Hi, the science-kit dealers we sell through keep asking for a car that pupils can re-gear themselves. I'd like us to make one: a four-wheel-drive, radio-controlled teaching car, sold as an open chassis for lessons on gearing, suspension and steering. All three should work as on a real car. I want five gear ratios, at least 3 to 1 between slowest and fastest, changed with one screwdriver and visible with the car closed up. In the slowest gear it should stay under 3 m/s, so a pupil can keep up, and climb a 1 in 4 ramp fully loaded.

It has to carry 200 g of our clip-in modules. They are 89 mm and 22 mm long and hold on 8 mm wide catches, one for the short module and two at 39.6 mm centres for the long one. They draw up to 0.75 A at battery voltage through a two-pin JST RCY plug. Supply is 7.4 V, and it must talk to our existing nRF24L01 handset. Schools charge packs at the teacher's desk, so the battery must come out without taking the car apart. Half an hour of stop-and-go per charge, please, and a switch that really cuts everything. It will run on indoor floors and dry playgrounds, cross 12 mm cable strips, turn within a 1.5 m aisle, hit walls in the slowest gear and tip over. It lives in a storage box, 320 x 240 x 110 mm inside, and should weigh no more than 1 kg without modules.

We'll sell about 200 a year. Dealers want to list it near £280, which leaves us about £110 a car for parts and assembly. Tools have their own budget, spread over five years: the running gear will carry later kits too, but the module side will change once the first schools have used it.

## Design

I start with the loaded climb. The car's pieces add up to about 0.89 kg. With 0.2 kg of modules the weight is 1.09 x 9.81 = 10.7 N. A 1 in 4 ramp pulls back with 10.7 x 0.243 = 2.6 N, and I add 0.5 N for rolling. The other loads are knocks: a wheel clipping a table leg, which I take as 50 N, a wall at full speed in the slowest gear, and a tip-over.

**Five ratios without loose gears**

Swapping gears would give five ratios from three pairs, but that means six loose gears in a classroom. A sliding gearbox hides what the lesson is about. I choose two stepped pulleys and one toothed belt, under a lid with a window. The steps have 24, 21, 18, 15 and 12 teeth, and the second pulley is reversed, so each pair adds up to 36. One 111 mm belt of 3 mm pitch then fits all five, giving 2, 1.4, 1, 0.71 and 0.5 to 1. The middle pair wants 0.6 mm more between centres than the outer ones.

The motor therefore sits in a cradle on two M3 screws. It slides 1 mm outward for tension and 6.5 mm inward, which slackens the belt enough to lift it over a flange. The belt is 4 mm wide, and at the motor's peak of 0.017 N m it pulls 0.017 / 0.0057 = 3 N on the 12-tooth step.

Behind the belt come 17 to 53 spur teeth and 14 to 35 bevel teeth, so the slowest gear reduces by 2 x 3.12 x 2.5 = 15.6. A 390-size motor at 9,650 rpm unloaded turns the 71 mm tyres at 619 rpm, or 2.3 m/s at the full 7.4 V. The ramp needs 3.1 N x 0.0355 m = 0.11 N m at the wheels. With a quarter lost on the way, that is 0.0094 N m at the motor, against 0.015 rated.

The output shaft is 3 mm hardened stainless steel in two flanged ball bearings. Its brass pinion stands outside the housing, with the middle of the mesh 13.9 mm beyond the rear bearing's centre. A tooth load of 6 N bends the shaft with 83 N mm, about 40 MPa at the flat. The shaft can be drawn through a hole in the front wall, so a worn belt is changed with the housing in place, once the gear hood is off. The housing's screws stand in slots: sliding it sideways eases the pinion's mesh by up to about 0.2 mm. Spur and pinion would otherwise turn in the open, so a hood covers their mesh from above, from behind and on both sides. Two screws hold it to the housing's rear wall, and as it is open below, it lifts off over the shaft. The spur's lower half runs between two guards on the tub.

**From one shaft to four wheels**

Two motors would drive both axles without a centre shaft, but then there would be two belt drives to re-gear. One 4 mm shaft along the middle drives a bevel differential at each end. If one axle has all the grip it gets 0.017 x 15.6 = 0.27 N m, which its differential splits into 0.13 N m a side. The 3.2 mm neck of a moulded half-shaft then sees about 20 MPa in torsion.

A beam axle is cheaper, but it tilts both wheels on one bump and shows little of how a car is sprung. I use a lower wishbone and an upper link at each wheel, with oil-filled shocks, 3 mm of stroke for droop and 9 mm for bump. The springs work out at about 0.48 N/mm in front and 0.32 N/mm behind. The lowest point, the battery door's screw head, is 18.6 mm above the floor, and the modules, which ride on the left, sink the middle of the car by about 3 mm and its left rear corner by about 5.

A bought micro servo steers through a crank, a cross plate and two track rods. At full lock the inner wheel turns 28 degrees and the outer 22. The outer kingpin runs on a radius of 203 / sin 22° = 542 mm, so the tyres need a circle of about 1.15 m. A sprung V between servo and crank lets go at about 0.11 N m by estimate. Through the 12 and 11 mm levers that is 0.10 N m at the servo, its rated torque. Steering should take about half of it. Lugs on the knuckles stop the wheels just past full lock, so a knock doesn't end on the half-shaft.

**What earns a mould**

At 200 cars a year, tools need a reason. The housing holds the modules and will change, so it, its lid and the gear hood are filament-printed in PETG, with 4 mm walls in the housing. The cradle, the motor's pulley and its bracket are ASA, because they take the motor's heat. The cradle is printed on end, so that the plate holding the motor bends along its layers.

The running gear stays for later kits and takes the knocks. Filament-printed uprights are apt to split between layers. Nylon powder printing needs no tools and is a real rival at this volume, but I want the stiffness of 30% glass-filled nylon, and the tools keep their use. To hold their cost down, one lower arm serves all four corners, one knuckle turned over serves both sides, and tub, carriers and rear hubs are shaped to need no slides. Most moulded walls carry 0.7 degrees of draft. The spur is hobbed from acetal rod; axles and shock rods are turned.

**Power, leads and the order of building**

An 850 mAh two-cell pack allows an average of 1.7 A over half an hour. It lies in a nest in the tub and slides out sideways behind a door with one screw. The board's leads to it have enough slack for the plug to follow and be parted outside. Lifting the pack out from above would save the door, but every charge would mean four housing screws. My own board carries the nRF24L01, the motor bridge, the servo's 5 V and the module outlet, with a resettable fuse and a diode. The main fuse and the slide switch come first. The module leads pass a clip on the board and rise through the housing's floor.

Differentials and gear cases are built first, then the steering in the tub, the drive line, the four corners and the deck. The housing, complete with motor, belt and gear hood, goes on with four screws, which also open the way to board and servo. Battery and wheels go on last.

**Against the brief**

- Five ratios, 4 to 1 overall against the 3 asked, two cross-head screws, window in the lid: met. An open window would let fingers reach the moving belt, so a clear 1 mm pane is glued into its rebate. Behind the pulleys the back wall rises 7 mm, as fingers would also fit through a 9 mm slot under the hinge; 3 mm are left. With the lid up, keeping fingers off the running belt is missed: a contact must hold the motor off, and its place, its leads and the board's input for it have to be worked out.
- Slowest gear 2.3 x 5 / 7.4 = 1.6 m/s under the board's 5 V cap, on a fully charged pack too, where 3 are allowed: met. Ramp: 0.0094 N m of at least 0.0115 under the cap, met by calculation in the slowest gear; the fastest can't climb it.
- Modules: the bays are 89.7 and 22.8 mm long between their walls, with catches and plug as given. Guide rails reach 2.5 mm in from each end, and the short bay also has a pad on its floor and a 1.2 mm nib near the top, so the modules need recesses there: without them 89 mm won't pass between rails 84.7 mm apart. Unless the modules have them, the fit is missed: rails, pad and nib must go, and a strap must hold the modules down in a tip-over, as the catches only keep them from sliding out. Where it runs has to be worked out from the modules' height and depth. Fit is to be tested, as is the 0.75 A limit.
- 7.4 V, handset radio, battery removal and switch: met in the layout; the radio link is to be tested.
- Half an hour per charge: to be tested.
- 12 mm strips: clearance met at a crawl, with about 16 mm left when loaded. Climbing a square edge isn't shown: lifting an axle takes 5.35 N x 26.6 mm = 0.14 N m, and the capped motor is only sure to give 0.0115 x 15.6 x 0.75 = 0.13, so its stall torque must be measured before the cap is set. Clearance at speed is missed, as the wheels rise about 13 mm on fully pressed springs, which leaves 18.6 - 13 = 5.6 mm. Spacers in the shocks must stop that rise short of 18.6 - 12 = 6.6 mm by more than the tyres squash, with stiffer springs to be worked out and tested. Aisle: 1.15 m of 1.5, met at low speed.
- Box: about 280 x 210 mm at full lock and 96.5 mm high with the lid shut, in 320 x 240 x 110: met.
- Mass: about 0.89 kg of 1 kg, met by estimate and to be weighed.
- Wall hits, tip-overs and the 50 N knock: to be tested, above all the printed pedestal of the front shaft bearing and the motor plate. Arms, hubs and kingpins have to be worked out for the knock first. Nothing latches the lid, so it needs a catch to stay shut in a tip-over.
- Dry playgrounds: wear from grit in the hub bushes and the spur's mesh is to be tested.
- Price: not costed; parts and assembly have to be added up against £110. Bought bearings serve it. The printed housing, shared corner pieces and slide-free moulds save on tools instead.

The weak spots are my own trade-offs. Thirty-odd moulds are a lot for 200 cars a year: they must be quoted against the tools' budget over 1,000 cars, and if it doesn't bear them, some pieces must go to powder printing. At 7.4 V the fastest gear could reach 9.2 m/s unloaded, so the board caps the motor's voltage at 5 V. Stalled, the motor then still gives at least 0.017 x 5 / 7.4 = 0.0115 N m, more than the ramp's 0.0094. The fastest gear keeps 9.2 x 5 / 7.4 = 6.2 m/s. I haven't designed for a wall at that speed, and it can still hurt a child. A lower cap must follow; how low it can go has to be worked out from the motor's measured stall torque. At full left lock and full bump, the left front tyre passes the housing by only about 2 mm; if play uses that up on the first car, the housing's corner must be cut back. The shock seals' friction is a noticeable part of such soft springs' force, and must be measured before the stiffer ones are chosen.

The model that follows has no lid contact, lid catch, shock spacers, stiffer springs or module strap yet. These and the lower cap hold up its release, the strap and the change to the module bays only if the modules lack recesses.

design.py (build123d, millimetres) builds the pieces and their assembly, and ends with product, the parts list, where each made piece names the folder of its shop programs. Its other words: bodies: what moves as one, the first standing still; joins: how the copies of a body hold; joints: a tree, each at 0 in the pose drawn; stops: copies that meet at the end of a range; loops: pins that close a linkage; couples: gears, screws, belts and cables; rolls: how it runs on the floor; springs: their two ends; cables: drawn only; order: each copy with the way it comes from, and how far; show: about six seconds of the product at work; along: threaded on before the wire is fixed; carries: the load of its use; yearly: how many are made in a year; spec: the ratings, loads, sizes and flows of such a product; drives: what moves each axis; tools: tool points with their payload. Part 1 of 4:

FILE: design.py
"""Teaching car: a printed housing with a five-step belt drive on a moulded 4WD buggy chassis.

The car drives toward -x. On an axle, u runs from the axle toward that end of the car and y outboard.
"""
from math import acos, asin, atan, atan2, cos, degrees, dist, hypot, pi, radians, sin, sqrt, tan

from build123d import *


# ---- General
DRAFT, SHUT_OFF = 0.7, 3  # degrees, on moulded walls and where the halves of a mould shut on each other
PLAY, PRINT_PLAY = 0.1, 0.15  # beside each moving eye, moulded and filament-printed
REAMED_PRESS, PLASTIC_PRESS = 0.03, 0.08  # by which a reamed, or a moulded or broached seat is smaller than what is pressed in
PILOT, CLEAR = 1.7, 2.4  # holes for 2.2 tapping screws
PILOT_26, CLEAR_26 = 2.1, 3.0  # holes for 2.6 tapping screws
HINGE_D, HINGE_BORE, HINGE_PILOT, HINGE_L = 2.0, 2.2, 1.6, (30, 18)  # inner and outer hinge screws
HINGE_THREAD = (2.6, 4.6)  # diameter and length: the inner ones are threaded under the head and plain to the tip
SHOULDER_D, SHOULDER_L, SHOULDER_THREAD = 3.0, 4.0, 4.5
EYE_D, EYE_BORE, EYE_W = 6.0, 3.2, SHOULDER_L - 2 * PLAY
BALL_D, BALL_H, STUD_L, STUD_PILOT = 4.5, 4.0, 4, 1.6

# ---- Skeleton
WHEELBASE = 203
TYRE_R = 35.5
DRIVE_Z = 43  # centre shaft and differentials
ARM_IN, ARM_OUT = (15, 29), (59.5, 22)  # (y, z) of the lower arm's pivots
LINK_IN, LINK_OUT = (14, 60), (57, 54)
CUP_BALL, HUB = (19, DRIVE_Z), (66, TYRE_R)  # the half-shaft's balls; the outer one lies on the kingpin
FRONT, REAR = -1, 1
SHOCK_TOP = {FRONT: (21, 70), REAR: (28, 90)}
SHOCK_AT = 35  # along the lower arm
LINK_U, SHOCK_U, SHOCK_PILOT_END = 0.5, 12, 4.5
ARM_L, LINK_L, SHAFT_L = dist(ARM_IN, ARM_OUT), dist(LINK_IN, LINK_OUT), dist(CUP_BALL, HUB)
SHOCK_FOOT = tuple(a + (b - a) * SHOCK_AT / ARM_L for a, b in zip(ARM_IN, ARM_OUT))
SHOCK_L = {end: dist(top, SHOCK_FOOT) for end, top in SHOCK_TOP.items()}

# ---- Wheels, measured outward from the half-shaft's outer ball
TYRE_W = {FRONT: 28, REAR: 32}
WHEEL_FACE = {FRONT: 28, REAR: 34}
SCREW_SEAT = {FRONT: 23.5, REAR: 27.5}
SPOKE_CLOCK = {FRONT: -32, REAR: -12}  # first spoke from the drive pin
RIM_IN, RIM_OUT, RIM_LIP, RIM_TAPER = 21.5, 23, 24.5, 0.35
TYRE_WALL, KNOB_H, KNOB, KNOB_ROW, ZIGZAGS, KNOBS = 2, 1.2, 2.2, 2.7, 16, 64
FOAM_D, FOAM_BORE, FOAM_W = 61, 46.2, 20
HEX_AF, HEX_FROM, HEX_TO = 10, 12.5, 17.5
AXLE_D, AXLE_JOURNAL, AXLE_END, AXLE_PIN_AT, PIN_D, PIN_HOLE = 4, 3.96, 22.5, 13.5, 1.5, 1.6
AXLE_CUP_D, AXLE_MOUTH, AXLE_SOCKET, AXLE_BACK = 8.6, -2.4, 3.1, 4.2
AXLE_TAP, AXLE_TAP_DEPTH, AXLE_DRILL_DEPTH, AXLE_FLARE = 2.5, 5.6, 6.6, 1.8
BUSH_D, BUSH_W, BUSH_AT = 8, 3, (4.4, 9.4)
BONE_BALL, BONE_NECK, BONE_PIN, BONE_SPAN, BONE_SLOT, SOCKET_D = 4.6, 3.2, 2, 8.6, 2.7, 4.7
HUB_IN, HUB_END, HUB_R, HUB_ROOM = -3.3, 12.3, 6.3, 4.75

# ---- Suspension
ARM_U, ARM_T, BARREL_R, FORK_GAP, FORK_U = (-9.8, 10), 4, 2.7, 4.5, 9
TOWER_U, TOWER_T, TOWER_SCREW = 2.5, 3, (5, 20.3)
LINK_END_D, LINK_BELLY_D = 3.4, 4.4
KNUCKLE_H, KNUCKLE_ARM_W, LUG_D, LUG_TO = 9.2, 5.4, 5.8, 7.5
CARRIER_BACK, CARRIER_PARTING, JAW_W = (8.6, 12.6), 3, 6.6
CARRIER_FLANGE, CARRIER_WINDOW = 2.4, 6.8  # inboard of the jaws, round the half-shaft
JAW_DRAFT = 0.5  # of the knuckle's room in a carrier
STEER_STOPS, STOP_LUG = (31, -23), (2.5, 5)  # degrees toed out and in; where a lug bears along that flange
DROOP, BUMP = 3, 9  # the shock's stroke each way from ride height
SEAT_AT, STOP_AT, CAP_SKIRT, CAP_ROOF = 8.3, 9.5, 10.5, 5.5
SHOCK_D, SHOCK_DRAFT, CAP_D, CAP_AF = 9.1, 0.6, 13.2, 12
SHOCK_CORE, SHOCK_BORE = 6.1, 6.5  # as moulded, and as drilled parallel for the piston
CAP_THREAD, CAP_THREAD_L = (10, 0.75), CAP_SKIRT - CAP_ROOF  # threads are (diameter, pitch)
ROD_D, ROD_FROM, PISTON_D, PISTON_H = 3, 5.3, 6.4, 2
ORIFICE_D, ORIFICE_AT = 0.8, 2.35  # two in the piston: 0.4 of critical damping in 200 cSt oil
ROD_PITCH, ROD_TAP_END, ROD_DRILL_END = 0.5, 4.5, 3.7  # in the shock end
ROD_POINT_D, ROD_TIP_D, DRILL_POINT = 2.3, 1, 118  # the rod's dog point tightens in the cone that the drill leaves
GLAND_T, GLAND_THREAD, GLAND_L, SEAL_H, GUIDE_H = 0.9, (7, 0.5), 6.2, 1.2, 6  # the rod's seal
GLAND_PILOT, GLAND_RELIEF = 1.7, (6.3, 1.5)  # before and behind the gland's thread on the body
DIAPHRAGM_D, DIAPHRAGM_T, DIAPHRAGM_SQUEEZE = 9, 1.5, 0.3  # shuts in the oil under the cap
CUSHION_D, CUSHION_L = 6.3, 6  # closed-cell foam that gives way to the rod's volume
BODY_AT = STOP_AT + BUMP + GLAND_T
PISTON_AT = BODY_AT + SEAL_H + GUIDE_H + DROOP
SPRING_D, SPRING_WIRE = 12, 0.8
SPRING_L = {end: length - SEAT_AT - CAP_SKIRT for end, length in SHOCK_L.items()}
SPRING_COILS, SPRING_FREE = {FRONT: 6, REAR: 9}, {FRONT: 41, REAR: 58.5}  # at ride height they just carry the car

# ---- Differentials and gear cases
BEVEL_M, CROWN_Z, BEVEL_Z = 0.8, 35, 14
DIFF_M, SIDE_Z, PLANET_Z = 0.7, 16, 10
CROWN_BACK, BEVEL_BACK, SIDE_BACK, PLANET_BACK = 7.2, 13.8, 4.9, 5.3  # where the teeth end, from the apex
BEVEL_FACE = 11  # and where the pinion's begin
DIFF_R, DIFF_BORE, DIFF_IN, DIFF_OUT, DIFF_END, DIFF_SCREW_R = 10.3, 7, 5.5, 8, 11.9, 8.5
DIFF_BEARING, PINION_BEARING = (8, 12, 3.5), (6, 10, 3)  # bore, outside, width
DIFF_BEARING_AT, PINION_BEARING_AT = 8.4, 16.25
PLANET_BORE, PLANET_END = 2.1, 6.7
SPIDER_R = 8.4  # its pins bear on the flanks of their slots, and end 0.6 short of the floors, which clears the gate's vestige
SIDE_FACE, STEM_D, STEM_SQUARE, STEM_END, STEM_CORE = 1.7, 5, 3.8, 14.4, 4  # a side gear's stem drives its cup by a square
CUP_D, CUP_BACK, CUP_FLOOR, CUP_MOUTH, CUP_SLOT = 12.6, 13.5, 15.8, 22.5, 2.9
STEM_CORD, STEM_SEAL_H = 1.5, 2.1  # the outputs' O-rings, squeezed by a fifth, and their pockets behind the side gears
SEAL_LEAD, SEAL_LEAD_ANGLE, SEAL_EDGE_R, SEAL_FLOOR_R = 0.8, 20, 0.3, 0.5  # a pocket's lead-in and radii, to ISO 3601-2
DIFF_PILOT, DIFF_CLEAR, DIFF_HEAD = 1.3, 1.9, 3.4  # for 1.7 countersunk tapping screws
DRUM_R, DRUM_Y, CASE_WALL, CASE_Y, NECK_R, NECK_END = 17, 10.4, 1.6, 13.1, 6.7, 20.2
CASE_SCREW, CASE_BOSS_H = (18, 10.3), 7
CLOSING_U, CLOSING_H = 19.4, 3  # the screw that keeps a gearbox shut before it is fitted
CENTRE_D, CENTRE_FLAT, CENTRE_END = 4, 1.4, 12  # the flat lies 1.4 from the axis; the ends 12 from the axles

# ---- Final drive
SPUR_M, SPUR_Z, PINION_Z = 0.7, 53, 17
SPUR_X, SPUR_W, SPUR_HUB, SPUR_HUB_D, SPUR_BACKLASH = 74, 6, 7, 8, 0.12
OUT_Z = DRIVE_Z + SPUR_M * (SPUR_Z + PINION_Z) / 2
OUT_D, OUT_FLAT, OUT_FROM, OUT_L, OUT_LEAD = 3, 1.1, 11, 90, 0.6
PINION_X, PINION_W, PINION_L, PINION_HUB, PINION_SCREW_AT = 72.8, 6.4, 13.4, 9.8, 9.8
PINION_BORE, PINION_SCREW, HOB_BACKLASH = 3.02, 4, 0.05
OUT_CLOCK = 180 - 6 * 360 / PINION_Z  # set screw from upright, with a tooth pointing down
HOOD_END, HOOD_W, HOOD_Z, HOOD_T, HOOD_EAR = 89.5, 51, (43.5, 77.5), 2, 2.5  # wide enough for the housing's slide
HOOD_GAP, HOOD_SCREWS = (30, 57), [(-10, 87), (10, 87)]  # width and top of the gap over the gear case; a driver passes over the rear tower

# ---- Belt drive: HTD 3M
BELT_PITCH, BELT_TEETH, BELT_W, BELT_BACK, PITCH_LINE = 3, 37, 4, 1.2, 0.38
STEP_TEETH = (24, 21, 18, 15, 12)
PULLEY_X, PULLEY_L, FIRST_STEP, STEP_PITCH, FLANGE_W, FLANGE_RISE, END_HUB = 15.8, 43, 5.6, 6.3, 1.9, 1.2, 6
SMALL_HUB = 16.4
BELT_X = PULLEY_X + PULLEY_L - END_HUB - BELT_W - 0.3
BELT_CENTRES, BELT_SLOPE = 27.9, 7
MOTOR_Y, MOTOR_Z = BELT_CENTRES * cos(radians(BELT_SLOPE)), OUT_Z + BELT_CENTRES * sin(radians(BELT_SLOPE))
MOTOR_D, MOTOR_L, MOTOR_X, MOTOR_SHAFT, MOTOR_NOSE, MOTOR_BOSS, MOTOR_HOLES = 29.4, 46.7, 9.2, 2.3, 12, 10, 17
MOTOR_TAG = 10  # solder tags, above and below the axis
SPLINE_M, SPLINE_Z, SPLINE_W, SPLINE_BORE = 0.5, 17, 7, 2.25
PULLEY_SCREW, PULLEY_SCREW_AT, NUT_AT, NUT = 3, PULLEY_L - END_HUB / 2, 5, (5.5, 2.4)  # set screw in a captive nut
SMALL_BEARING, BEARING_FLANGE = (3, 7, 3), (8.1, 0.8)  # F683
NOSE_D, NOSE_L, END_FLOAT, PULLEY_BORE = 4.2, 1.5, 0.3, 3.1  # a pulley's nose meets only the inner ring
PULLEY_PIN_L, PULLEY_RECESS = 16, (11, 1.4)  # the motor pulley's journal, and room for its bearing's flange
PEDESTAL_X, PEDESTAL_W = (13.4, 16.4), 11
BUTTRESS_L, BUTTRESS_W = 9, 8  # ahead of the pedestal, clear of the cradle's slide
CRADLE_T, CHEEK_T, PLATE_X, CRADLE_END, BRACKET_T = 4, 3, 13, 59.1, 2.6
CRADLE_SCREWS, BRACKET_SCREWS = [(-2, -3), (56, 16)], [(29, 55.5), (39.5, 55.5)]  # clear of motor and pulleys
CRADLE_SLIDE = (-1, 6.5)  # toward the output shaft: the middle steps need -0.6, lifting the belt over a flange 5.5 at most
CLEAR_M3, CRADLE_NUT_Z, BRACKET_Y = 3.4, 46.8, (26.5, 42.5)
VENTS, VENT_W, VENT_Y = (-22, -15, -8, -1), 4, (22, 34)  # under the motor

# ---- Housing and lid
HOUSING_X, WALL, BEVEL = (-58.5, 66), 4, 0.5
INNER_X = (HOUSING_X[0] + WALL, HOUSING_X[1] - WALL)
OUT_NOSES = PEDESTAL_X[1] + BEARING_FLANGE[1] + END_FLOAT, INNER_X[1] - BEARING_FLANGE[1] - END_FLOAT
BASE_Z, BAY_Z, DECK_TOP, MOTOR_FLOOR = 46.5, 62, 96.5, 51
NEAR_Y, FAR_Y, DIVIDER_Y, BACK_WALL_Y, BACK_WALL_Z = -69.5, 56, -26.5, 47, 78
BACK_GUARD_Z = 85  # top of the back wall behind the pulleys, just clear of the open lid
PARTITION_X = -31.7
BAY_X = (PARTITION_X + WALL + INNER_X[1]) / 2  # middle of the large bay
TAB_W, TAB_SLOT, TAB_TIP = 8, 1.8, -64.2
# x, root, thickness, barb and the gap to the stop beneath, on which a tab has bent by 1.4%
TABS = [(-42.4, -54.8, 1, 0.5, 0.75), *[(BAY_X + s * 19.8, -46.5, 1.5, 1.2, 1.75) for s in (-1, 1)]]
TAB_STOP, TAB_GUSSET = (6, 3), 0.6  # width and reach of a stop; under a tab's root
HOUSING_SCREWS = [*[(BAY_X + s * 35.2, -51.5) for s in (-1, 1)], (-46, 36), (56, -17.5)]
HOUSING_REST = (61.5, 31)  # a post without a screw under the fourth corner
SCREW_Z = {"bay": 57.5, "floor": 49}  # under the heads
WIRE_WINDOW, WIRE_HOLE = (18.4, 15, -42.5), (-48, -13)
SAVER_ROOM_L, SAVER_ROOM_Y, SAVER_ROOM_H = 6.5, (23, 35), 1.5  # in the underside, over the saver's ball
HINGE_Y, HINGE_Z, LID_OPEN, LID_PIN = 43, 90.5, 159, (3, 10)
LID_W, LID_L, LID_T, LID_RISE, LID_BARREL, LIP_H, LID_NOTCH = 112.6, 65, 3, 3, 4, 11, 15
MID_X = sum(HOUSING_X) / 2
WINDOW, WINDOW_AT, REBATE, REBATE_DEPTH, PANE_T = (42.6, 48), (29.5, 32.5), 2.4, 1.2, 1

# ---- Steering
STEER_ARM = (21.5, 4.2)  # the knuckle's ball, behind and inboard of the kingpin
POST_X, POST_Y, POST_D, POST_FROM, CRANK_L, PLATE_BALL_Y = -64, 18, 4, 24, 14.5, 27
DECK_Z, DECK_T = DRIVE_Z + CASE_BOSS_H, 2
DECK_POST, DECK_PAD = (-79.5, 17), ((-81, -76), (-16.5, -7.5))  # (x, height); x and y
CRANK_TOP, CRANK_HUB, SLEEVE_D, SAVER_T, SAVER_L, SAVER_D = 33.6, 11.6, 7.3, 4, 12, 10.8
SAVER_V, SAVER_V_Z = 4, 30.6  # depth and bottom of the 90 degree V, whose flanks reach over 48 degrees each way
SAVER_SPRING_D, SAVER_WIRE, SAVER_SPRING_L, SAVER_THREAD, SAVER_NUT = 9.5, 0.9, 9, (7, 0.75), (9, 2)
SAVER_COILS, SAVER_FREE = 3, 13  # it lets go at 0.11 N m, twice what steering takes, and is solid inside the V
SAVER_NUT_Z = CRANK_TOP + SAVER_T + SAVER_SPRING_L
PLATE_BALL_Z, KNUCKLE_ARM_T = 46.5, 4
CRANK_POSE, CRANK_LOCK = 33, 36  # degrees from straight ahead; positive steers right
LINK_SHANK, LINK_TAP, LINK_ROD_L = 10, 6.5, 20  # ball links of the servo rod
SERVO, SERVO_X, SERVO_Y, HORN_L = (26, 26, 12.8), -36, 22, 11
EAR_SPAN, EAR_BACK, EAR_T, MOUNT_W, MOUNT_LEG = 31, 6, 2, 12, 5.4  # the servo's ears and what they are screwed to

# ---- Tub and what lies in it
TUB_Z, TUB_T, TUB_RIM, TUB_Y = 21, 2, 28.5, 45
FLOOR_Z = TUB_Z + TUB_T
HOUSING_POST_D, BRACKET_WEB, BRACKET_RIB, BRACKET_FOOT = 6, 2.8, 6.2, TUB_RIM + 4  # the near posts hang on brackets
PACK, PACK_AT, RIB_T = (56, 30, 15), (21, 22), 1.6
PAD, PAD_SQUEEZE = (28, 10, 3), 0.9  # foam ahead of, beside and over the pack takes up its scatter and swelling
PAD_ROOM = PAD[2] - PAD_SQUEEZE
NEST_X = PACK_AT[0] - PACK[0] / 2 - PAD_ROOM, PACK_AT[0] + PACK[0] / 2
NEST_Y = PACK_AT[1] - PACK[1] / 2 - PAD_ROOM, PACK_AT[1] + PACK[1] / 2 + PAD_ROOM
BATTERY_PLUG_L = 20.5
DOOR_T, DOOR_SCREW, INSERT = 2.5, (PACK_AT[0], NEST_Y[1] + 4.2), (4, 4)
ROOF_Z, ROOF_Y = FLOOR_Z + PACK[2] + PAD_ROOM, PACK_AT[1] - 2  # underside and edge of the door's roof
SERVO_Z = FLOOR_Z + SERVO[2] / 2
SERVO_MID = SERVO_X + SERVO[0] / 2 - SERVO[2] / 2
EAR_X = [SERVO_MID + s * EAR_SPAN / 2 for s in (-1, 1)]
MOUNT_SCREWS = [(x, SERVO_Y - EAR_BACK - MOUNT_W + 3) for x in EAR_X]
BOARD, BOARD_AT, BOARD_HOLE, BOARD_CORNER = (64, 40, 1.6), (18, -20.5, 27), (28.5, 17.5), 2
# First pin on the board, heading and pitch. No two are alike: soldered leads, JST VH, XH, EH and three-pin XH
SOCKETS = {"battery": (27, 3.5, 90, 4.6), "switch": (-18.3, 10, 270, 3.96), "motor": (-20.5, -0.5, 0, 2.5),
           "module": (-6, -16.5, 0, 2.5), "servo": (-12.3, 14.8, 0, 2.5)}
SWITCH_AT, SWITCH_SPAN, SWITCH_THROW = (-36, -28, 27.5), 19, 3
CLIP_T, CLIP_BORE, CLIP_REACH, CLIP_W = 1, 4.2, 6, 5  # the P-clip that relieves the red plug's leads

CHAMFER = 0.3  # on the ends of turned pieces
CENTRED_UP = (Align.CENTER, Align.CENTER, Align.MIN)
CUT = Mode.SUBTRACT
BOTH = (-1, 1)
HERE = ((0, 0, 0),)


# ---------------------------------------------------------------- Sketches and features
def outline(points, plane=Plane.XY, radius=0):
    """A polygon on a plane, with rounded corners if a radius is given. It runs anticlockwise, as a drafted extrude needs."""
    area = sum(a[0] * b[1] - a[1] * b[0] for a, b in zip(points, [*points[1:], points[0]]))
    with BuildSketch(plane) as s:
        Polygon(*(points if area > 0 else points[::-1]), align=None)
        if radius:
            fillet(s.vertices(), radius)
    return s.sketch


def mirrored(half):
    """A whole outline from the points of its half on the positive side of the second axis."""
    return [*half, *[(a, -b) for a, b in reversed(half)]]


def turned(profile, axis=Axis.Z, mode=Mode.ADD):
    """Revolves (radius, place along the axis) points about an axis."""
    plane = Plane(axis.position, z_dir=axis.direction)
    revolve(outline(profile, Plane(plane.origin, x_dir=plane.x_dir, z_dir=-plane.y_dir)), axis, mode=mode)


def rod(d, start, end, mode=Mode.ADD, draft=0, at=HERE):
    """A round boss or hole between two points, repeated at each offset; with draft it narrows toward its end."""
    length = dist(start, end)
    with Locations(*at), Locations(Plane(start, z_dir=Vector(end) - Vector(start))):
        if draft:
            Cone(d / 2, d / 2 - length * tan(radians(draft)), length, align=CENTRED_UP, mode=mode)
        else:
            Cylinder(d / 2, length, align=CENTRED_UP, mode=mode)


def block(xs, ys, zs, mode=Mode.ADD, draft=0, at=HERE):
    """A block between two values on each axis, repeated at each offset; with draft it narrows toward the second z."""
    with BuildSketch(Plane.XY.offset(zs[0])) as s:
        with Locations(*at), Locations((sum(xs) / 2, sum(ys) / 2)):
            Rectangle(abs(xs[1] - xs[0]), abs(ys[1] - ys[0]))
    extrude(s.sketch, zs[1] - zs[0], taper=draft, mode=mode)


def from_parting(profile, *reaches):
    """Extrudes a sketch from a mould's parting, each way with draft."""
    for reach in reaches:
        extrude(profile, reach, taper=DRAFT)


def corners(points):
    """A sketch's vertices at these points."""
    return [v for v in vertices() if any(dist((v.X, v.Y), point) < 0.01 for point in points)]


def circles(*places):
    """The round edges about z at these (radius, z)."""
    return [edge for edge in edges().filter_by(GeomType.CIRCLE)
            if any(abs(edge.radius - r) + (edge.arc_center - (0, 0, z)).length < 0.01 for r, z in places)]


def core_d(thread):
    return thread[0] - thread[1]


def untapped(thread):
    """Length at the floor of a blind hole that the tap can't reach."""
    return 1.6 * thread[1]


def around(middle, size):
    return middle - size / 2, middle + size / 2


def polar(r, angle):
    return r * cos(angle), r * sin(angle)


def bar(a, b, width, plane=Plane.XY):
    """A round-ended bar between two centres."""
    with BuildSketch(plane) as s:
        SlotCenterPoint(((a[0] + b[0]) / 2, (a[1] + b[1]) / 2), b, width)
    return s.sketch


def d_section(d, flat, plane=Plane.XY):
    """A round with one flat, which faces +x."""
    with BuildSketch(plane) as s:
        Circle(d / 2)
        with Locations((flat + d / 2, 0)):
            Rectangle(d, d, mode=CUT)
    return s.sketch


def toothed(count, flank, plane, clock):
    """A gear's outline from three (radius, half angle) points of a flank: root, middle, tip."""
    (root, foot), (tip, land) = flank[0], flank[2]
    with BuildLine() as tooth:
        ThreePointArc(*[polar(r, -half) for r, half in flank])
        Line(polar(tip, -land), polar(tip, land))
        ThreePointArc(*[polar(r, half) for r, half in reversed(flank)])
        Line(polar(root, foot), polar(root, 2 * pi / count - foot))
    with BuildSketch(plane) as s:
        make_face([edge.rotate(Axis.Z, 360 * (k + clock) / count) for k in range(count) for edge in tooth.edges()])
    return s.sketch


def spur_outline(module, count, backlash, plane=Plane.XY, clock=0, grow=0):
    """20 degree spur teeth; clock 0 puts a tooth on +x, 0.5 a gap."""
    pitch = module * count / 2
    base = pitch * cos(radians(20))

    def involute(r):
        angle = acos(min(base / r, 1))
        return tan(angle) - angle

    half = (pi * module / 2 - backlash) / (2 * pitch) + involute(pitch)
    radii = (pitch - 1.25 * module, pitch, pitch + module)
    return toothed(count, [(r + grow, half - involute(r) + grow / r) for r in radii], plane, clock)


def bevel_teeth(module, count, mate, near, far, clock):
    """Straight bevel teeth for shafts at 90 degrees, between two distances from the apex at the origin."""
    cone, reach = atan(count / mate), module * hypot(count, mate) / 2
    base = asin(sin(cone) * cos(radians(20)))

    def involute(angle):
        angle = max(angle, base)
        return acos(min(cos(angle) / cos(base), 1)) / sin(base) - acos(min(tan(base) / tan(angle), 1))

    half = (pi / 2 - 0.12) / count + involute(cone)
    angles = (cone - atan(1.15 * module / reach), cone, cone + atan(0.9 * module / reach))
    loft([toothed(count, [(z * tan(a), half - involute(a)) for a in angles], Plane.XY.offset(z), clock)
          for z in (near, far)], ruled=True)


def pitch_radius(teeth):
    return teeth * BELT_PITCH / (2 * pi)


def pulley_outline(teeth, plane):
    """HTD 3M grooves, one of them on +x."""
    r = pitch_radius(teeth) - PITCH_LINE
    with BuildSketch(plane) as s:
        Circle(r)
        with PolarLocations(r, teeth):
            SlotOverall(2.5, 1.8, mode=CUT)
    return s.sketch


def meeting(a, ra, b, rb, near):
    """The point, of the two at ra from a and rb from b, that lies closer to near."""
    d, heading = dist(a, b), atan2(b[1] - a[1], b[0] - a[0])
    spread = acos((ra * ra + d * d - rb * rb) / (2 * ra * d))
    points = [(a[0] + ra * cos(heading + s * spread), a[1] + ra * sin(heading + s * spread)) for s in BOTH]
    return min(points, key=lambda p: dist(p, near))


# ---------------------------------------------------------------- Steering linkage
KNUCKLE_BALL_Z = TYRE_R + KNUCKLE_ARM_T / 2 + BALL_H
SAVER_BALL_Z = CRANK_TOP + SAVER_T + BALL_H
HORN_BALL_Y = SERVO_Y + 4.5 + BALL_H


def plate_place(crank):
    return POST_X - CRANK_L * cos(radians(crank)), -CRANK_L * sin(radians(crank))


def plate_ball(side, crank=CRANK_POSE):
    x, y = plate_place(crank)
    return x, y + side * PLATE_BALL_Y, PLATE_BALL_Z


def saver_ball(crank=CRANK_POSE):
    return POST_X - SAVER_L * sin(radians(crank)), POST_Y + SAVER_L * cos(radians(crank)), SAVER_BALL_Z


TRACK_ROD_L = dist(plate_ball(1, 0), (STEER_ARM[0] - WHEELBASE / 2, HUB[0] - STEER_ARM[1], KNUCKLE_BALL_Z))
SERVO_ROD_L = dist(saver_ball(0), (SERVO_X, HORN_BALL_Y, SERVO_Z + HORN_L))


def knuckle_ball(side):
    kingpin, run = (-WHEELBASE / 2, side * HUB[0]), sqrt(TRACK_ROD_L**2 - (PLATE_BALL_Z - KNUCKLE_BALL_Z) ** 2)
    return *meeting(kingpin, hypot(*STEER_ARM), plate_ball(side)[:2], run, (0, kingpin[1])), KNUCKLE_BALL_Z


def steer_angle(side):
    x, y, _ = knuckle_ball(side)
    return degrees(atan2(y - side * HUB[0], x + WHEELBASE / 2) - atan2(-side * STEER_ARM[1], STEER_ARM[0]))


def horn_ball(crank=CRANK_POSE):
    x, y, z = saver_ball(crank)
    run = sqrt(SERVO_ROD_L**2 - (HORN_BALL_Y - y) ** 2)
    hx, hz = meeting((SERVO_X, SERVO_Z), HORN_L, (x, z), run, (SERVO_X, SERVO_Z + HORN_L))
    return hx, HORN_BALL_Y, hz


def horn_angle(crank=CRANK_POSE):
    x, _, z = horn_ball(crank)
    return degrees(atan2(x - SERVO_X, z - SERVO_Z))


# ---------------------------------------------------------------- Belt run
BELT_R = pitch_radius(STEP_TEETH[0]), pitch_radius(STEP_TEETH[-1])  # output and motor pulley, in the slowest step
BELT_LEAN = asin((BELT_R[0] - BELT_R[1]) / BELT_CENTRES)
BELT_SPAN = BELT_CENTRES * cos(BELT_LEAN)
BELT_GROOVE = radians(90 + OUT_CLOCK - BELT_SLOPE)  # a groove of the output pulley, from the line of centres
TO_MOTOR = (1.5 * pi + BELT_LEAN - BELT_GROOVE) * BELT_R[0] + BELT_SPAN  # belt from there to the motor pulley
MOTOR_CLOCK = degrees(BELT_LEAN - pi / 2 + (-TO_MOTOR % BELT_PITCH) / BELT_R[1]) + BELT_SLOPE - 90


def belt_point(s):
    """Place and outward angle on the pitch line, s along the belt from that groove."""
    wrap = (pi + 2 * BELT_LEAN) * BELT_R[0], (pi - 2 * BELT_LEAN) * BELT_R[1]
    s = (s - TO_MOTOR + BELT_SPAN) % (sum(wrap) + 2 * BELT_SPAN)
    angle = BELT_LEAN - pi / 2
    for leaves, meets, arc in ((0, 1, wrap[1]), (1, 0, wrap[0])):
        if s <= BELT_SPAN:
            x, y = polar(BELT_R[leaves], angle)
            return (leaves * BELT_CENTRES + x - s * sin(angle), y + s * cos(angle)), angle
        s -= BELT_SPAN
        if s <= arc or meets == 0:
            angle += s / BELT_R[meets]
            x, y = polar(BELT_R[meets], angle)
            return (meets * BELT_CENTRES + x, y), angle
        s, angle = s - arc, angle + arc / BELT_R[meets]


# ---------------------------------------------------------------- Printed housing and belt drive
def vents(bottom, top):
    for x in VENTS:
        extrude(bar((x, VENT_Y[0]), (x, VENT_Y[1]), VENT_W, Plane.XY.offset(bottom)), top - bottom, mode=CUT)


def hub_d(teeth):
    """Of a pulley's flange or end hub beside a step."""
    return 2 * (pitch_radius(teeth) - PITCH_LINE + FLANGE_RISE) if teeth > STEP_TEETH[-1] else SMALL_HUB


def make_housing():
    left, right = INNER_X
    shoulder = [(NEAR_Y, BASE_Z), (NEAR_Y, BAY_Z), (-66.5, 82), (-57, DECK_TOP)]
    motor_bay = DIVIDER_Y + WALL
    with BuildPart() as p:
        # End walls and the partition between the module bays
        for x, far in ((HOUSING_X[0], FAR_Y), (right, FAR_Y), (PARTITION_X, motor_bay)):
            with BuildSketch(Plane.YZ.offset(x)) as wall:
                Polygon(*shoulder, (far, DECK_TOP), (far, BASE_Z), align=None)
                fillet(wall.vertices().filter_by(lambda v: v.X < DIVIDER_Y and v.Y > BAY_Z + 1), 10)
                if far == FAR_Y:
                    fillet(wall.vertices().filter_by(lambda v: v.X > 0 and v.Y > BAY_Z), 2)
            extrude(amount=WALL)
            crest = p.edges(Select.LAST).filter_by(Plane.YZ)
            chamfer(crest.filter_by(lambda e: e.center().Z > BAY_Z and e.center().Y < far - PLAY), BEVEL)
        # Floors, divider and the back wall with its lip
        extrude(outline([(NEAR_Y, BASE_Z), (NEAR_Y, BAY_Z), (DIVIDER_Y, BAY_Z), (DIVIDER_Y, DECK_TOP),
                         (motor_bay, DECK_TOP), (motor_bay, MOTOR_FLOOR), (BACK_WALL_Y, MOTOR_FLOOR),
                         (BACK_WALL_Y, BACK_WALL_Z - 7), (BACK_WALL_Y - 2, BACK_WALL_Z - 4),
                         (BACK_WALL_Y, BACK_WALL_Z), (BACK_WALL_Y + WALL, BACK_WALL_Z), (BACK_WALL_Y + WALL, BASE_Z)],
                        Plane.YZ.offset(left)), right - left)
        extrude(outline([(BACK_WALL_Y, BACK_WALL_Z - 8), (BACK_WALL_Y - 2.6, BACK_WALL_Z - 4), (BACK_WALL_Y - 0.4, BACK_WALL_Z),
                         (BACK_WALL_Y, BACK_WALL_Z)], Plane.YZ.offset(right)), -4.2)  # the lip's end block
        # Behind the pulleys the back wall keeps fingers from reaching in under the hinge
        block((-1, right), (BACK_WALL_Y, BACK_WALL_Y + WALL), (BACK_WALL_Z, BACK_GUARD_Z))
        # Hinge cheeks and pin holes
        for x in (left, right - 4.2):
            extrude(outline([(49, 89), (49, DECK_TOP - 1), (FAR_Y - 1, DECK_TOP - 1), (FAR_Y - 1, 83)],
                            Plane.YZ.offset(x)), 4.2)
        for outside, inside in zip(HOUSING_X, INNER_X):
            rod(LID_PIN[0] - REAMED_PRESS, (outside, HINGE_Y, HINGE_Z), (inside, HINGE_Y, HINGE_Z), CUT)
        # Rests for the lid, shut and open
        shut = HINGE_Z + LID_RISE - LIP_H
        extrude(outline([(motor_bay, shut), (motor_bay + 3, shut), (motor_bay, shut - 4)], Plane.YZ.offset(-30)), 30)
        lean = radians(180 - LID_OPEN)
        rest = [(y, HINGE_Z + (y - HINGE_Y) * tan(lean) - (LID_RISE + LID_T + PLAY) / cos(lean))
                for y in (BACK_WALL_Y + WALL - 1, FAR_Y)]
        extrude(outline([*rest, (FAR_Y, BASE_Z), (rest[0][0], BASE_Z)], Plane.YZ.offset(-30)), 30)
        # Guide rails and the pad in the module bays
        for x, way in ((left, 1), (PARTITION_X, -1), (PARTITION_X + WALL, 1), (right, -1)):
            extrude(outline([(x, 73.5), (x + 2.5 * way, 73.5), (x + 2.5 * way, 72), (x, 69.3)],
                            Plane.XZ.offset(-DIVIDER_Y)), 27)
        extrude(outline([(PARTITION_X + 1, DECK_TOP), (PARTITION_X - 1.2, DECK_TOP), (PARTITION_X - 1.2, DECK_TOP - 2),
                         (PARTITION_X, DECK_TOP - 4), (PARTITION_X + 1, DECK_TOP - 4)], Plane.XZ.offset(35)), 16)
        block((left, -40.3), (-50, DIVIDER_Y), (BAY_Z, BAY_Z + 4.5))
        # Snap tabs, each over a pocket that is open below, with a stop under its tip
        mouth = TAB_TIP - 1
        for x, root, thickness, barb, gap in TABS:
            under, (width, reach) = BAY_Z - thickness, TAB_STOP
            block(around(x, TAB_W + TAB_SLOT), (mouth, root), (BASE_Z, under - TAB_GUSSET), CUT)
            block(around(x, TAB_W), (mouth, root), (BASE_Z, BAY_Z), CUT)
            block(around(x, TAB_W + 2 * TAB_SLOT), (mouth, root - TAB_SLOT / 2), (BASE_Z, BAY_Z), CUT)
            rod(TAB_SLOT, (0, 0, BASE_Z), (0, 0, BAY_Z), CUT, at=[(x + s * (TAB_W + TAB_SLOT) / 2, root - TAB_SLOT / 2) for s in BOTH])
            extrude(outline([(root, BAY_Z), (root, under - TAB_GUSSET), (root - TAB_GUSSET, under), (TAB_TIP, under), (TAB_TIP, BAY_Z),
                             (TAB_TIP + 3.2 * barb, BAY_Z + barb), (TAB_TIP + 5.4 * barb, BAY_Z)],
                            Plane.YZ.offset(x - TAB_W / 2)), TAB_W)
            extrude(outline([(mouth, under - gap), (mouth, under - gap - 1.5 - reach), (mouth + reach, under - gap - 1.5),
                             (mouth + reach, under - gap)], Plane.YZ.offset(x - width / 2)), width)
        # Wire ways, vents, and the screw slots along which the housing slides to ease the pinion's mesh
        width, length, y = WIRE_WINDOW
        near, far = around(y, length)
        extrude(outline([(near, BASE_Z), (far + BAY_Z - BASE_Z - 1, BASE_Z), (far, BAY_Z - 1), (far, BAY_Z), (near, BAY_Z)],
                        Plane.YZ.offset(BAY_X - width / 2)), width, mode=CUT)
        vents(BASE_Z, MOTOR_FLOOR)
        extrude(bar((WIRE_HOLE[0], WIRE_HOLE[1] - 3), (WIRE_HOLE[0], WIRE_HOLE[1] + 3), 9, Plane.XY.offset(BASE_Z)),
                MOTOR_FLOOR - BASE_Z, mode=CUT)
        for x, y in HOUSING_SCREWS:
            seat, travel, well = (SCREW_Z["bay"], 6, 7.4) if y < DIVIDER_Y else (SCREW_Z["floor"], 3, 5.6)
            ends = (x, y - 0.5), (x, y + travel)
            extrude(bar(*ends, CLEAR_26, Plane.XY.offset(BASE_Z)), seat - BASE_Z, mode=CUT)
            extrude(bar(*ends, well, Plane.XY.offset(seat)), 5, mode=CUT)
        # Room for the saver's ball and link when its arm rides up the V
        block((HOUSING_X[0], HOUSING_X[0] + SAVER_ROOM_L), SAVER_ROOM_Y, (BASE_Z, BASE_Z + SAVER_ROOM_H), CUT)
        # The cradle's screws run in nuts that are let into the underside
        rod(CLEAR_M3, (0, 0, BASE_Z), (0, 0, MOTOR_FLOOR), CUT, at=CRADLE_SCREWS)
        with BuildSketch(Plane.XY.offset(BASE_Z)):
            with Locations(*CRADLE_SCREWS):
                RegularPolygon(NUT[0] / 2 + PLAY, 6, major_radius=False)
        extrude(amount=CRADLE_NUT_Z + NUT[1] - BASE_Z, mode=CUT)
        # Two saddles hold the output pulley in line until its shaft is in
        for xs, hub in (((OUT_NOSES[0] + NOSE_L, PULLEY_X + FIRST_STEP - 0.6), hub_d(STEP_TEETH[-1])),
                        (around(PULLEY_X + PULLEY_SCREW_AT, 4), hub_d(STEP_TEETH[0]))):
            block(xs, around(0, 8), (MOTOR_FLOOR, OUT_Z - hub / 2 + 1))
            rod(hub + 0.8, (xs[0], 0, OUT_Z), (xs[1], 0, OUT_Z), CUT)
        # Pedestal and buttress, the seats of the shaft's bearings, and a hole to draw the shaft for a belt change
        block(PEDESTAL_X, around(0, PEDESTAL_W), (MOTOR_FLOOR, OUT_Z + PEDESTAL_W / 2))
        toe = PEDESTAL_X[0] - BUTTRESS_L
        extrude(outline([(toe, MOTOR_FLOOR), (PEDESTAL_X[0], MOTOR_FLOOR), (PEDESTAL_X[0], OUT_Z + PEDESTAL_W / 2)],
                        Plane.XZ.offset(PEDESTAL_W / 2)), -BUTTRESS_W)
        for xs in ((toe, PEDESTAL_X[1]), (right, HOUSING_X[1])):
            rod(SMALL_BEARING[1] - REAMED_PRESS, (xs[0], 0, OUT_Z), (xs[1], 0, OUT_Z), CUT)
        rod(OUT_D + 1, (HOUSING_X[0], 0, OUT_Z), (left, 0, OUT_Z), CUT)
        rod(PILOT, (HOUSING_X[1], 0, 0), (right, 0, 0), CUT, at=[(0, y, z) for y, z in HOOD_SCREWS])
    return p.part


def make_lid():
    """Shut, with the hinge along x through the origin."""
    span = INNER_X[1] - INNER_X[0] - 0.6
    with BuildPart() as p:
        block(around(0, LID_W), (-LID_L, -LID_NOTCH), (LID_RISE, LID_RISE + LID_T))
        with BuildSketch(Plane.YZ):
            Circle(LID_BARREL)
            Polygon((-LID_NOTCH, LID_RISE), (0, LID_RISE), (LID_BARREL, 0), (LID_BARREL, LID_RISE), (1, LID_RISE + LID_T),
                    (-LID_NOTCH, LID_RISE + LID_T), align=None)
        extrude(amount=span / 2 - 4.4, both=True)
        rod(2 * LID_BARREL, (-span / 2, 0, 0), (span / 2, 0, 0))
        # Lip with clipped corners
        half, tip = LID_W / 2, LID_RISE - LIP_H
        extrude(outline([(-half, LID_RISE), (-half, tip + 4), (3 - half, tip), (half - 3, tip), (half, tip + 4),
                         (half, LID_RISE)], Plane.XZ.offset(LID_L - LID_T)), LID_T)
        for s in BOTH:  # gussets at the lip's ends
            extrude(outline([(LID_T - LID_L, LID_RISE), (LID_T - LID_L, tip + 4), (LID_T + 1.5 - LID_L, LID_RISE)],
                            Plane.YZ.offset(s * half)), -s * 3)
        # Rebated window over the pulleys
        x, y = WINDOW_AT[0], -WINDOW_AT[1]
        block(around(x, WINDOW[0]), around(y, WINDOW[1]), (LID_RISE, LID_RISE + LID_T), CUT)
        ys, zs = around(y, WINDOW[1] + 2 * REBATE), (LID_RISE, LID_RISE + REBATE_DEPTH)
        block(around(x, WINDOW[0] + 2 * REBATE), ys, zs, CUT)
        block((x, half), (-LID_NOTCH, ys[1]), zs, CUT)  # the rebate runs out into the hinge cheek's notch
        for s in BOTH:
            rod(LID_PIN[0] + 2 * PRINT_PLAY, (s * span / 2, 0, 0), (s * (span / 2 - 7), 0, 0), CUT)
    return p.part


def make_pane():
    """Clear sheet for the rebate of the lid's window."""
    with BuildPart() as p:
        Box(*[size + 2 * REBATE - 2 * PRINT_PLAY for size in WINDOW], PANE_T, align=CENTRED_UP)
    return p.part


def make_gear_hood():
    """Covers spur and pinion; open below, so that it lifts off over the output shaft once its two screws are out."""
    front, inside = HOUSING_X[1], HOOD_END - HOOD_T
    (foot, top), (width, height) = HOOD_Z, HOOD_GAP
    with BuildPart() as p:
        block((front, HOOD_END), around(0, HOOD_W), (foot, top))
        block((front, inside), around(0, HOOD_W - 2 * HOOD_T), (foot, top - HOOD_T), CUT)
        # Gap over the gear case, and slot for the shaft
        block((inside, HOOD_END), around(0, width), (foot, height), CUT)
        block((inside, HOOD_END), around(0, OUT_D + 2), (foot, OUT_Z + OUT_D / 2 + 1), CUT)
        # Ear for the screws
        block((front, front + HOOD_EAR), around(0, 28), (top - HOOD_T, HOOD_SCREWS[0][1] + 4))
        rod(CLEAR, (front, 0, 0), (front + HOOD_EAR, 0, 0), CUT, at=[(0, y, z) for y, z in HOOD_SCREWS])
    return p.part


def make_cradle():
    """Carries motor and upper pulley; it slides on two clamping screws to slacken and tension the belt."""
    top, tail = MOTOR_FLOOR + CRADLE_T, MOTOR_X - MOTOR_L
    cheek = MOTOR_Y - MOTOR_D / 2 - 0.5
    near, far = cheek - CHEEK_T, BRACKET_Y[1]
    (front_x, front_y), (back_x, back_y) = CRADLE_SCREWS
    waist, tongue = MOTOR_Y - 10, back_y - 4.5  # the base stays clear of the belt's way round the output pulley
    with BuildPart() as p:
        extrude(outline([(tail, near), (front_x - 5.5, near), (front_x - 5.5, front_y - 5), (front_x + 5.5, front_y - 5),
                         (front_x + 5.5, near), (PLATE_X, near), (PLATE_X, waist), (back_x - 5.5, waist), (back_x - 5.5, tongue),
                         (CRADLE_END, tongue), (CRADLE_END, far), (tail, far)], Plane.XY.offset(MOTOR_FLOOR)), CRADLE_T)
        vents(MOTOR_FLOOR, top)
        # Near cheek, motor plate and saddle
        block((tail, MOTOR_X), (near, cheek), (top, MOTOR_Z - 2))
        extrude(outline([(near, top), (far, top), (far, MOTOR_Z + 3), (far - 2, MOTOR_Z + 5), (cheek + 2.5, MOTOR_Z + 5),
                         (cheek + 2.5, MOTOR_Z - 2), (near, MOTOR_Z - 2)], Plane.YZ.offset(MOTOR_X)), PLATE_X - MOTOR_X)
        block((tail + 4, tail + 8), (cheek, MOTOR_Y + 11.5), (top, MOTOR_Z - 9))
        rod(MOTOR_D + 0.2, (tail, MOTOR_Y, MOTOR_Z), (MOTOR_X, MOTOR_Y, MOTOR_Z), CUT)
        extrude(bar((MOTOR_Y, MOTOR_Z), (MOTOR_Y, MOTOR_Z + 10), MOTOR_BOSS + 0.3, Plane.YZ.offset(MOTOR_X)),
                PLATE_X - MOTOR_X, mode=CUT)
        for s in BOTH:
            y = MOTOR_Y + s * MOTOR_HOLES / 2
            rod(2.9, (MOTOR_X, y, MOTOR_Z), (PLATE_X, y, MOTOR_Z), CUT)
            rod(6.3, (MOTOR_X + CHEEK_T, y, MOTOR_Z), (PLATE_X, y, MOTOR_Z), CUT)
        # End block for the bracket, and the clamping slots
        block((CRADLE_END - 9, CRADLE_END), BRACKET_Y, (top, top + 4.4))
        for y, z in BRACKET_SCREWS:
            rod(PILOT, (CRADLE_END, y, z), (CRADLE_END - 7, y, z), CUT)
        for x, y in CRADLE_SCREWS:
            extrude(bar(*[(x, y + slide) for slide in CRADLE_SLIDE], CLEAR_M3, Plane.XY.offset(MOTOR_FLOOR)), CRADLE_T, mode=CUT)
    return p.part


def make_bracket():
    """Holds the ball bearing in which the upper pulley's far end turns."""
    near, far = BRACKET_Y
    foot, head = MOTOR_FLOOR + 0.3, 6.5
    with BuildPart() as p:
        extrude(outline([(near, foot), (far, foot), (far, foot + 9), (MOTOR_Y + head, MOTOR_Z + head), (MOTOR_Y - head, MOTOR_Z + head),
                         (MOTOR_Y - head, MOTOR_Z - head), (near, foot + 8)], Plane.YZ, 2), BRACKET_T)
        rod(SMALL_BEARING[1] - REAMED_PRESS, (0, MOTOR_Y, MOTOR_Z), (BRACKET_T, MOTOR_Y, MOTOR_Z), CUT)
        for y, z in BRACKET_SCREWS:
            with Locations(Plane((BRACKET_T, y, z), z_dir=(1, 0, 0))):
                CounterSinkHole(CLEAR / 2, 2.2, counter_sink_angle=90)
    return p.part


def pulley_steps(teeth, first=0):
    """Five toothed steps with a flange between each two and a hub at each end."""
    rod(hub_d(teeth[0]), (0, 0, first), (0, 0, FIRST_STEP))
    for k, z in enumerate(teeth):
        start, last = FIRST_STEP + k * STEP_PITCH, k == len(teeth) - 1
        end = PULLEY_L - END_HUB if last else start + STEP_PITCH - FLANGE_W
        extrude(pulley_outline(z, Plane.XY.offset(start)), end - start)
        rod(hub_d(max(teeth[k:k + 2])), (0, 0, end), (0, 0, PULLEY_L if last else end + FLANGE_W))


PULLEY_PIN_END = CRADLE_END - BEARING_FLANGE[1] + SMALL_BEARING[2] - PULLEY_X
PULLEY_NOSE = PULLEY_PIN_END - SMALL_BEARING[2] - END_FLOAT
PULLEY_PIN_DEPTH = PULLEY_PIN_L - SMALL_BEARING[2] + 1


def make_motor_pulley():
    floor = PULLEY_L - PULLEY_RECESS[1]
    with BuildPart() as p:
        pulley_steps(STEP_TEETH)
        # The motor pinion plugs in as a spline; a steel pin is pressed into the far end as its journal
        extrude(spur_outline(SPLINE_M, SPLINE_Z, 0, grow=0.08), MOTOR_X + MOTOR_NOSE - PULLEY_X + PLAY, mode=CUT)
        rod(PULLEY_RECESS[0], (0, 0, floor), (0, 0, PULLEY_L), CUT)
        turned([(0, floor), (NOSE_D / 2 + 0.5, floor), (NOSE_D / 2, PULLEY_NOSE), (0, PULLEY_NOSE)])
        rod(SMALL_BEARING[0] - REAMED_PRESS, (0, 0, PULLEY_NOSE), (0, 0, PULLEY_NOSE - PULLEY_PIN_DEPTH), CUT)
    return p.part


def make_output_pulley():
    front, back = (x - PULLEY_X for x in OUT_NOSES)
    nose, bore = NOSE_D / 2, PULLEY_BORE / 2
    with BuildPart() as p:
        pulley_steps(STEP_TEETH[::-1], front + NOSE_L)
        # Noses for the bearings' inner rings, a bore with a lead-in, and the set screw in its nut
        turned([(0, front), (nose, front), (nose + NOSE_L, front + NOSE_L), (nose + back - PULLEY_L, PULLEY_L), (nose, back), (0, back)])
        turned([(0, front), (bore, front), (bore, back - CHAMFER), (bore + CHAMFER, back), (0, back)], mode=CUT)
        rod(PULLEY_SCREW + 0.2, (0, 0, PULLEY_SCREW_AT), (13, 0, PULLEY_SCREW_AT), CUT)
        block((NUT_AT - PLAY, NUT_AT + NUT[1]), around(0, NUT[0] + PLAY), (PULLEY_SCREW_AT - 3.25, PULLEY_L), CUT)
    return p.part


def make_output_shaft():
    with BuildPart() as p:
        Cylinder(OUT_D / 2, OUT_L, align=CENTRED_UP)
        chamfer(p.edges().group_by(Axis.Z)[0], OUT_LEAD)
        chamfer(p.edges().group_by(Axis.Z)[-1], CHAMFER)
        block((OUT_FLAT, OUT_D), around(0, OUT_D), (0, OUT_L), CUT)
    return p.part


def make_output_pinion():
    with BuildPart() as p:
        extrude(spur_outline(SPUR_M, PINION_Z, HOB_BACKLASH), PINION_W)
        rod(PINION_HUB, (0, 0, PINION_W), (0, 0, PINION_L))
        chamfer(p.edges().group_by(Axis.Z)[-1], CHAMFER)
        rod(PINION_BORE, (0, 0, 0), (0, 0, PINION_L), CUT)
        rod(PINION_SCREW, (0, 0, PINION_SCREW_AT), (PINION_HUB, 0, PINION_SCREW_AT), CUT)
    return p.part


def make_motor_pinion():
    with BuildPart() as p:
        extrude(spur_outline(SPLINE_M, SPLINE_Z, HOB_BACKLASH), SPLINE_W)
        rod(SPLINE_BORE, (0, 0, 0), (0, 0, SPLINE_W), CUT)
    return p.part


# ---------------------------------------------------------------- Chassis
def tub_posts():
    """(places, top, diameter, pilot, depth) of each kind of screw post on the tub's floor."""
    case = [(end * WHEELBASE / 2 + u * CASE_SCREW[0], s * CASE_SCREW[1]) for end in BOTH for u in BOTH for s in BOTH]
    return [(case, DRIVE_Z - CASE_BOSS_H, 4.9, PILOT, 9),
            (board_holes(), BOARD_AT[2], 4.8, PILOT, 6),
            ([(SWITCH_AT[0] + s * SWITCH_SPAN / 2, SWITCH_AT[1]) for s in BOTH], SWITCH_AT[2], 4.6, PILOT, SWITCH_AT[2] - TUB_Z),
            ([*HOUSING_SCREWS[2:], HOUSING_REST], BASE_Z, HOUSING_POST_D, PILOT_26, 8.5)]


def board_holes():
    return [(BOARD_AT[0] + a * BOARD_HOLE[0], BOARD_AT[1] + b * BOARD_HOLE[1]) for a in BOTH for b in BOTH]


INNER_LUG = ARM_U[0] - 2 * PLAY - 5.2, ARM_U[0] - 2 * PLAY  # u ranges of the lugs on each side of a lower arm
OUTER_LUG = ARM_U[1] + 2 * PLAY, ARM_U[1] + 2 * PLAY + HINGE_THREAD[1]
LUG_PLACES = [Pos(end * WHEELBASE / 2, s * ARM_IN[0]) * Rot(0, 0, 90 - 90 * end) for end in BOTH for s in BOTH]

def lug_slot(way):
    """Half an inner lug's hole, open upward (1) or downward (-1): the two halves of the mould meet in it and form the hole.
    Its sides and both its ends lean, as steel shuts on steel there."""
    z, r, middle = ARM_IN[1], HINGE_BORE / 2, sum(INNER_LUG) / 2
    reach, half = z - TUB_Z, INNER_LUG[1] - middle
    lean = reach * tan(radians(SHUT_OFF))
    with BuildPart() as p:
        with BuildSketch(Plane.YZ.offset(middle)):
            add(outline([(-r, z), (r, z), (r + lean, z + way * reach), (-r - lean, z + way * reach)]))
            with Locations((0, z)):
                Circle(r)
        extrude(amount=2 * half, both=True)
        side = [(-lean, reach), (half + lean, reach), (half - lean, -reach), (lean, -reach)]
        extrude(outline([(middle + way * u, z + way * up) for u, up in side], Plane.XZ), 2 * r, both=True, mode=Mode.INTERSECT)
    return p.part


def along_floor(*runs):
    """The edges on the tub's floor that follow these runs of points."""
    lines = [Wire.make_polygon([(x, y, FLOOR_Z) for x, y in run], close=False) for run in runs]
    level = edges().filter_by(Plane.XY).filter_by_position(Axis.Z, FLOOR_Z - PLAY, FLOOR_Z + PLAY)
    return [edge for edge in level if any(all(line.distance_to(edge @ t) < 0.3 for t in (0, 0.5, 1)) for line in lines)]


def make_tub(drilled=True):
    rim = [(-68, 23), (-52, TUB_Y), (56, TUB_Y), (66, 36.5), (79, 36.5), (85.5, 19)]
    inner = [(-66, 22.2), (-50.9, TUB_Y - TUB_T), (55.2, TUB_Y - TUB_T), (65.2, 34.5), (77.5, 34.5), (83.3, 19)]
    front = [(-133, 13), (-129, 19), (-111, 19), (-109, 12), (-94.5, 12), (-92.5, 19), (-78, 22)]
    rear = [(92.5, 19), (94.5, 12), (109, 12), (111, 19), (118, 19), (123, 13)]
    with BuildPart() as lugs:  # one pair, for a lower arm
        for us in (INNER_LUG, OUTER_LUG):
            block(us, around(0, 6.4), (FLOOR_Z, ARM_IN[1] + 3), draft=DRAFT)
        if drilled:
            rod(PILOT_26, (OUTER_LUG[0], 0, ARM_IN[1]), (OUTER_LUG[1], 0, ARM_IN[1]), CUT)
    slots = [lug_slot(way) for way in BOTH]
    with BuildPart() as bracket:  # the housing's near posts stand outside the wall
        y, half, lean = HOUSING_SCREWS[0][1], BRACKET_WEB / 2, (BRACKET_FOOT - FLOOR_Z) * tan(radians(SHUT_OFF))
        extrude(outline([(-TUB_Y, FLOOR_Z), (BRACKET_RIB - TUB_Y, FLOOR_Z), (BRACKET_RIB - PLAY - TUB_Y, BRACKET_FOOT),
                         (-PLAY - TUB_Y, BRACKET_FOOT)], Plane.YZ), BRACKET_WEB, both=True)
        flanks = mirrored([(FLOOR_Z, half + lean), (BRACKET_FOOT, half)])  # they lean as the mould's shut-off does
        extrude(outline([(x, z) for z, x in flanks], Plane.XZ), 2 * TUB_Y, mode=Mode.INTERSECT)
        block(around(0, BRACKET_WEB), (y, BRACKET_RIB - PLAY - TUB_Y), (BRACKET_FOOT, BASE_Z - 2), draft=DRAFT)
        rod(HOUSING_POST_D, (0, y, BRACKET_FOOT), (0, y, BASE_Z), draft=DRAFT)
        rod(PILOT_26, (0, y, BASE_Z), (0, y, BRACKET_FOOT), CUT)
    with BuildPart() as p:
        extrude(outline(mirrored(front + rim + rear), Plane.XY.offset(TUB_Z), 2.5), TUB_T)
        # Side walls and bumper lip; inside, walls and ribs meet the floor in a radius of half their thickness
        floor = Plane.XY.offset(FLOOR_Z)
        runs = [[(x, s * (y - 0.3)) for x, y in inner] for s in BOTH]  # where a wall's inner face meets the floor
        for s, run in zip(BOTH, runs):
            outer = [(x, s * (y - 0.3)) for x, y in rim]
            with BuildSketch(floor) as wall:
                add(outline(outer + run[::-1]))
                fillet(corners(outer), 0.8)
                fillet(corners(run[1:-1]), TUB_T)
            extrude(wall.sketch, TUB_RIM - FLOOR_Z, taper=DRAFT)
        lip = mirrored([(-132.6, 12.6), (-128.6, 18.6), (-126.6, 18.6), (-130.6, 12)])
        with BuildSketch(floor) as bumper:
            add(outline(lip))
            fillet(corners(lip[3:-3]), TUB_T)
        extrude(bumper.sketch, 4, taper=DRAFT)
        fillet(along_floor(*runs, lip[2:-2]), TUB_T / 2)
        # The battery's nest opens through the far wall, where an ear takes the door's screw
        (fore, aft), back = NEST_X, NEST_Y[0] - RIB_T
        block((fore - RIB_T / 2, aft + RIB_T / 2), (NEST_Y[1], TUB_Y), (FLOOR_Z, TUB_RIM), CUT)
        with BuildSketch(floor) as nest:
            add(outline([(fore - RIB_T, TUB_Y - 0.3), (fore - RIB_T, back), (aft + RIB_T, back), (aft + RIB_T, NEST_Y[0]),
                         (fore, NEST_Y[0]), (fore, TUB_Y - 0.3)]))
            fillet(corners([(fore, NEST_Y[0])]), RIB_T)
        extrude(nest.sketch, PAD[1] + 2, taper=DRAFT)
        block((aft, aft + RIB_T), (back, TUB_Y - 0.3), (FLOOR_Z, TUB_RIM), draft=DRAFT)  # low, so that the leads pass over it
        ribs = [(fore - RIB_T, TUB_Y - TUB_T), (fore - RIB_T, back), (aft + RIB_T, back), (aft + RIB_T, TUB_Y - TUB_T)]
        fillet(along_floor(ribs), RIB_T / 2)
        fillet(along_floor([(fore, TUB_Y), (fore, NEST_Y[0]), (aft, NEST_Y[0])]), RIB_T / 2)  # the pack's end seats in a square corner
        block(around(DOOR_SCREW[0], 14), (NEST_Y[1], DOOR_SCREW[1] + INSERT[0]), (TUB_Z, FLOOR_Z))
        rod(CLEAR_M3, (*DOOR_SCREW, TUB_Z), (*DOOR_SCREW, FLOOR_Z), CUT)
        # The guard round the spur
        block((SPUR_X - 1, SPUR_X + SPUR_W + 1), around(0, 2.4), (FLOOR_Z, DRIVE_Z - 1), draft=DRAFT,
              at=[(0, s * 21.5) for s in BOTH])
        # Holes for the servo's mount, slot for the switch, pads for the steering posts, holes for the gear cases' pegs
        rod(CLEAR, (0, 0, TUB_Z), (0, 0, FLOOR_Z), CUT, at=MOUNT_SCREWS)
        block(around(SWITCH_AT[0], 8), around(SWITCH_AT[1], 4.5), (TUB_Z, FLOOR_Z), CUT)
        pads = [(POST_X, s * POST_Y) for s in BOTH]
        rod(7, (0, 0, FLOOR_Z), (0, 0, POST_FROM), at=pads)
        rod(CLEAR, (0, 0, TUB_Z), (0, 0, POST_FROM), CUT, at=pads)
        rod(3.1, (0, 0, TUB_Z), (0, 0, FLOOR_Z), CUT, at=[(end * WHEELBASE / 2, 0) for end in BOTH])
        # Screw posts; the tall ones are cored from below
        for places, top, d, pilot, depth in tub_posts():
            with BuildPart(mode=Mode.PRIVATE) as hollow:
                rod(pilot, (0, 0, top), (0, 0, top - depth))
                if top - depth > FLOOR_Z + 2:
                    rod(d - 2.2, (0, 0, TUB_Z), (0, 0, top - depth - 1.2), draft=2 * DRAFT)
            rod(d, (0, 0, TUB_Z), (0, 0, top), draft=DRAFT, at=places)
            with Locations(*places):
                add(hollow.part, mode=CUT)
        with Locations(*LUG_PLACES):
            add(lugs.part)
            for slot in slots:
                add(slot, mode=CUT)
        with Locations(*[(x, 0) for x, _ in HOUSING_SCREWS[:2]]):
            add(bracket.part)
    return p.part
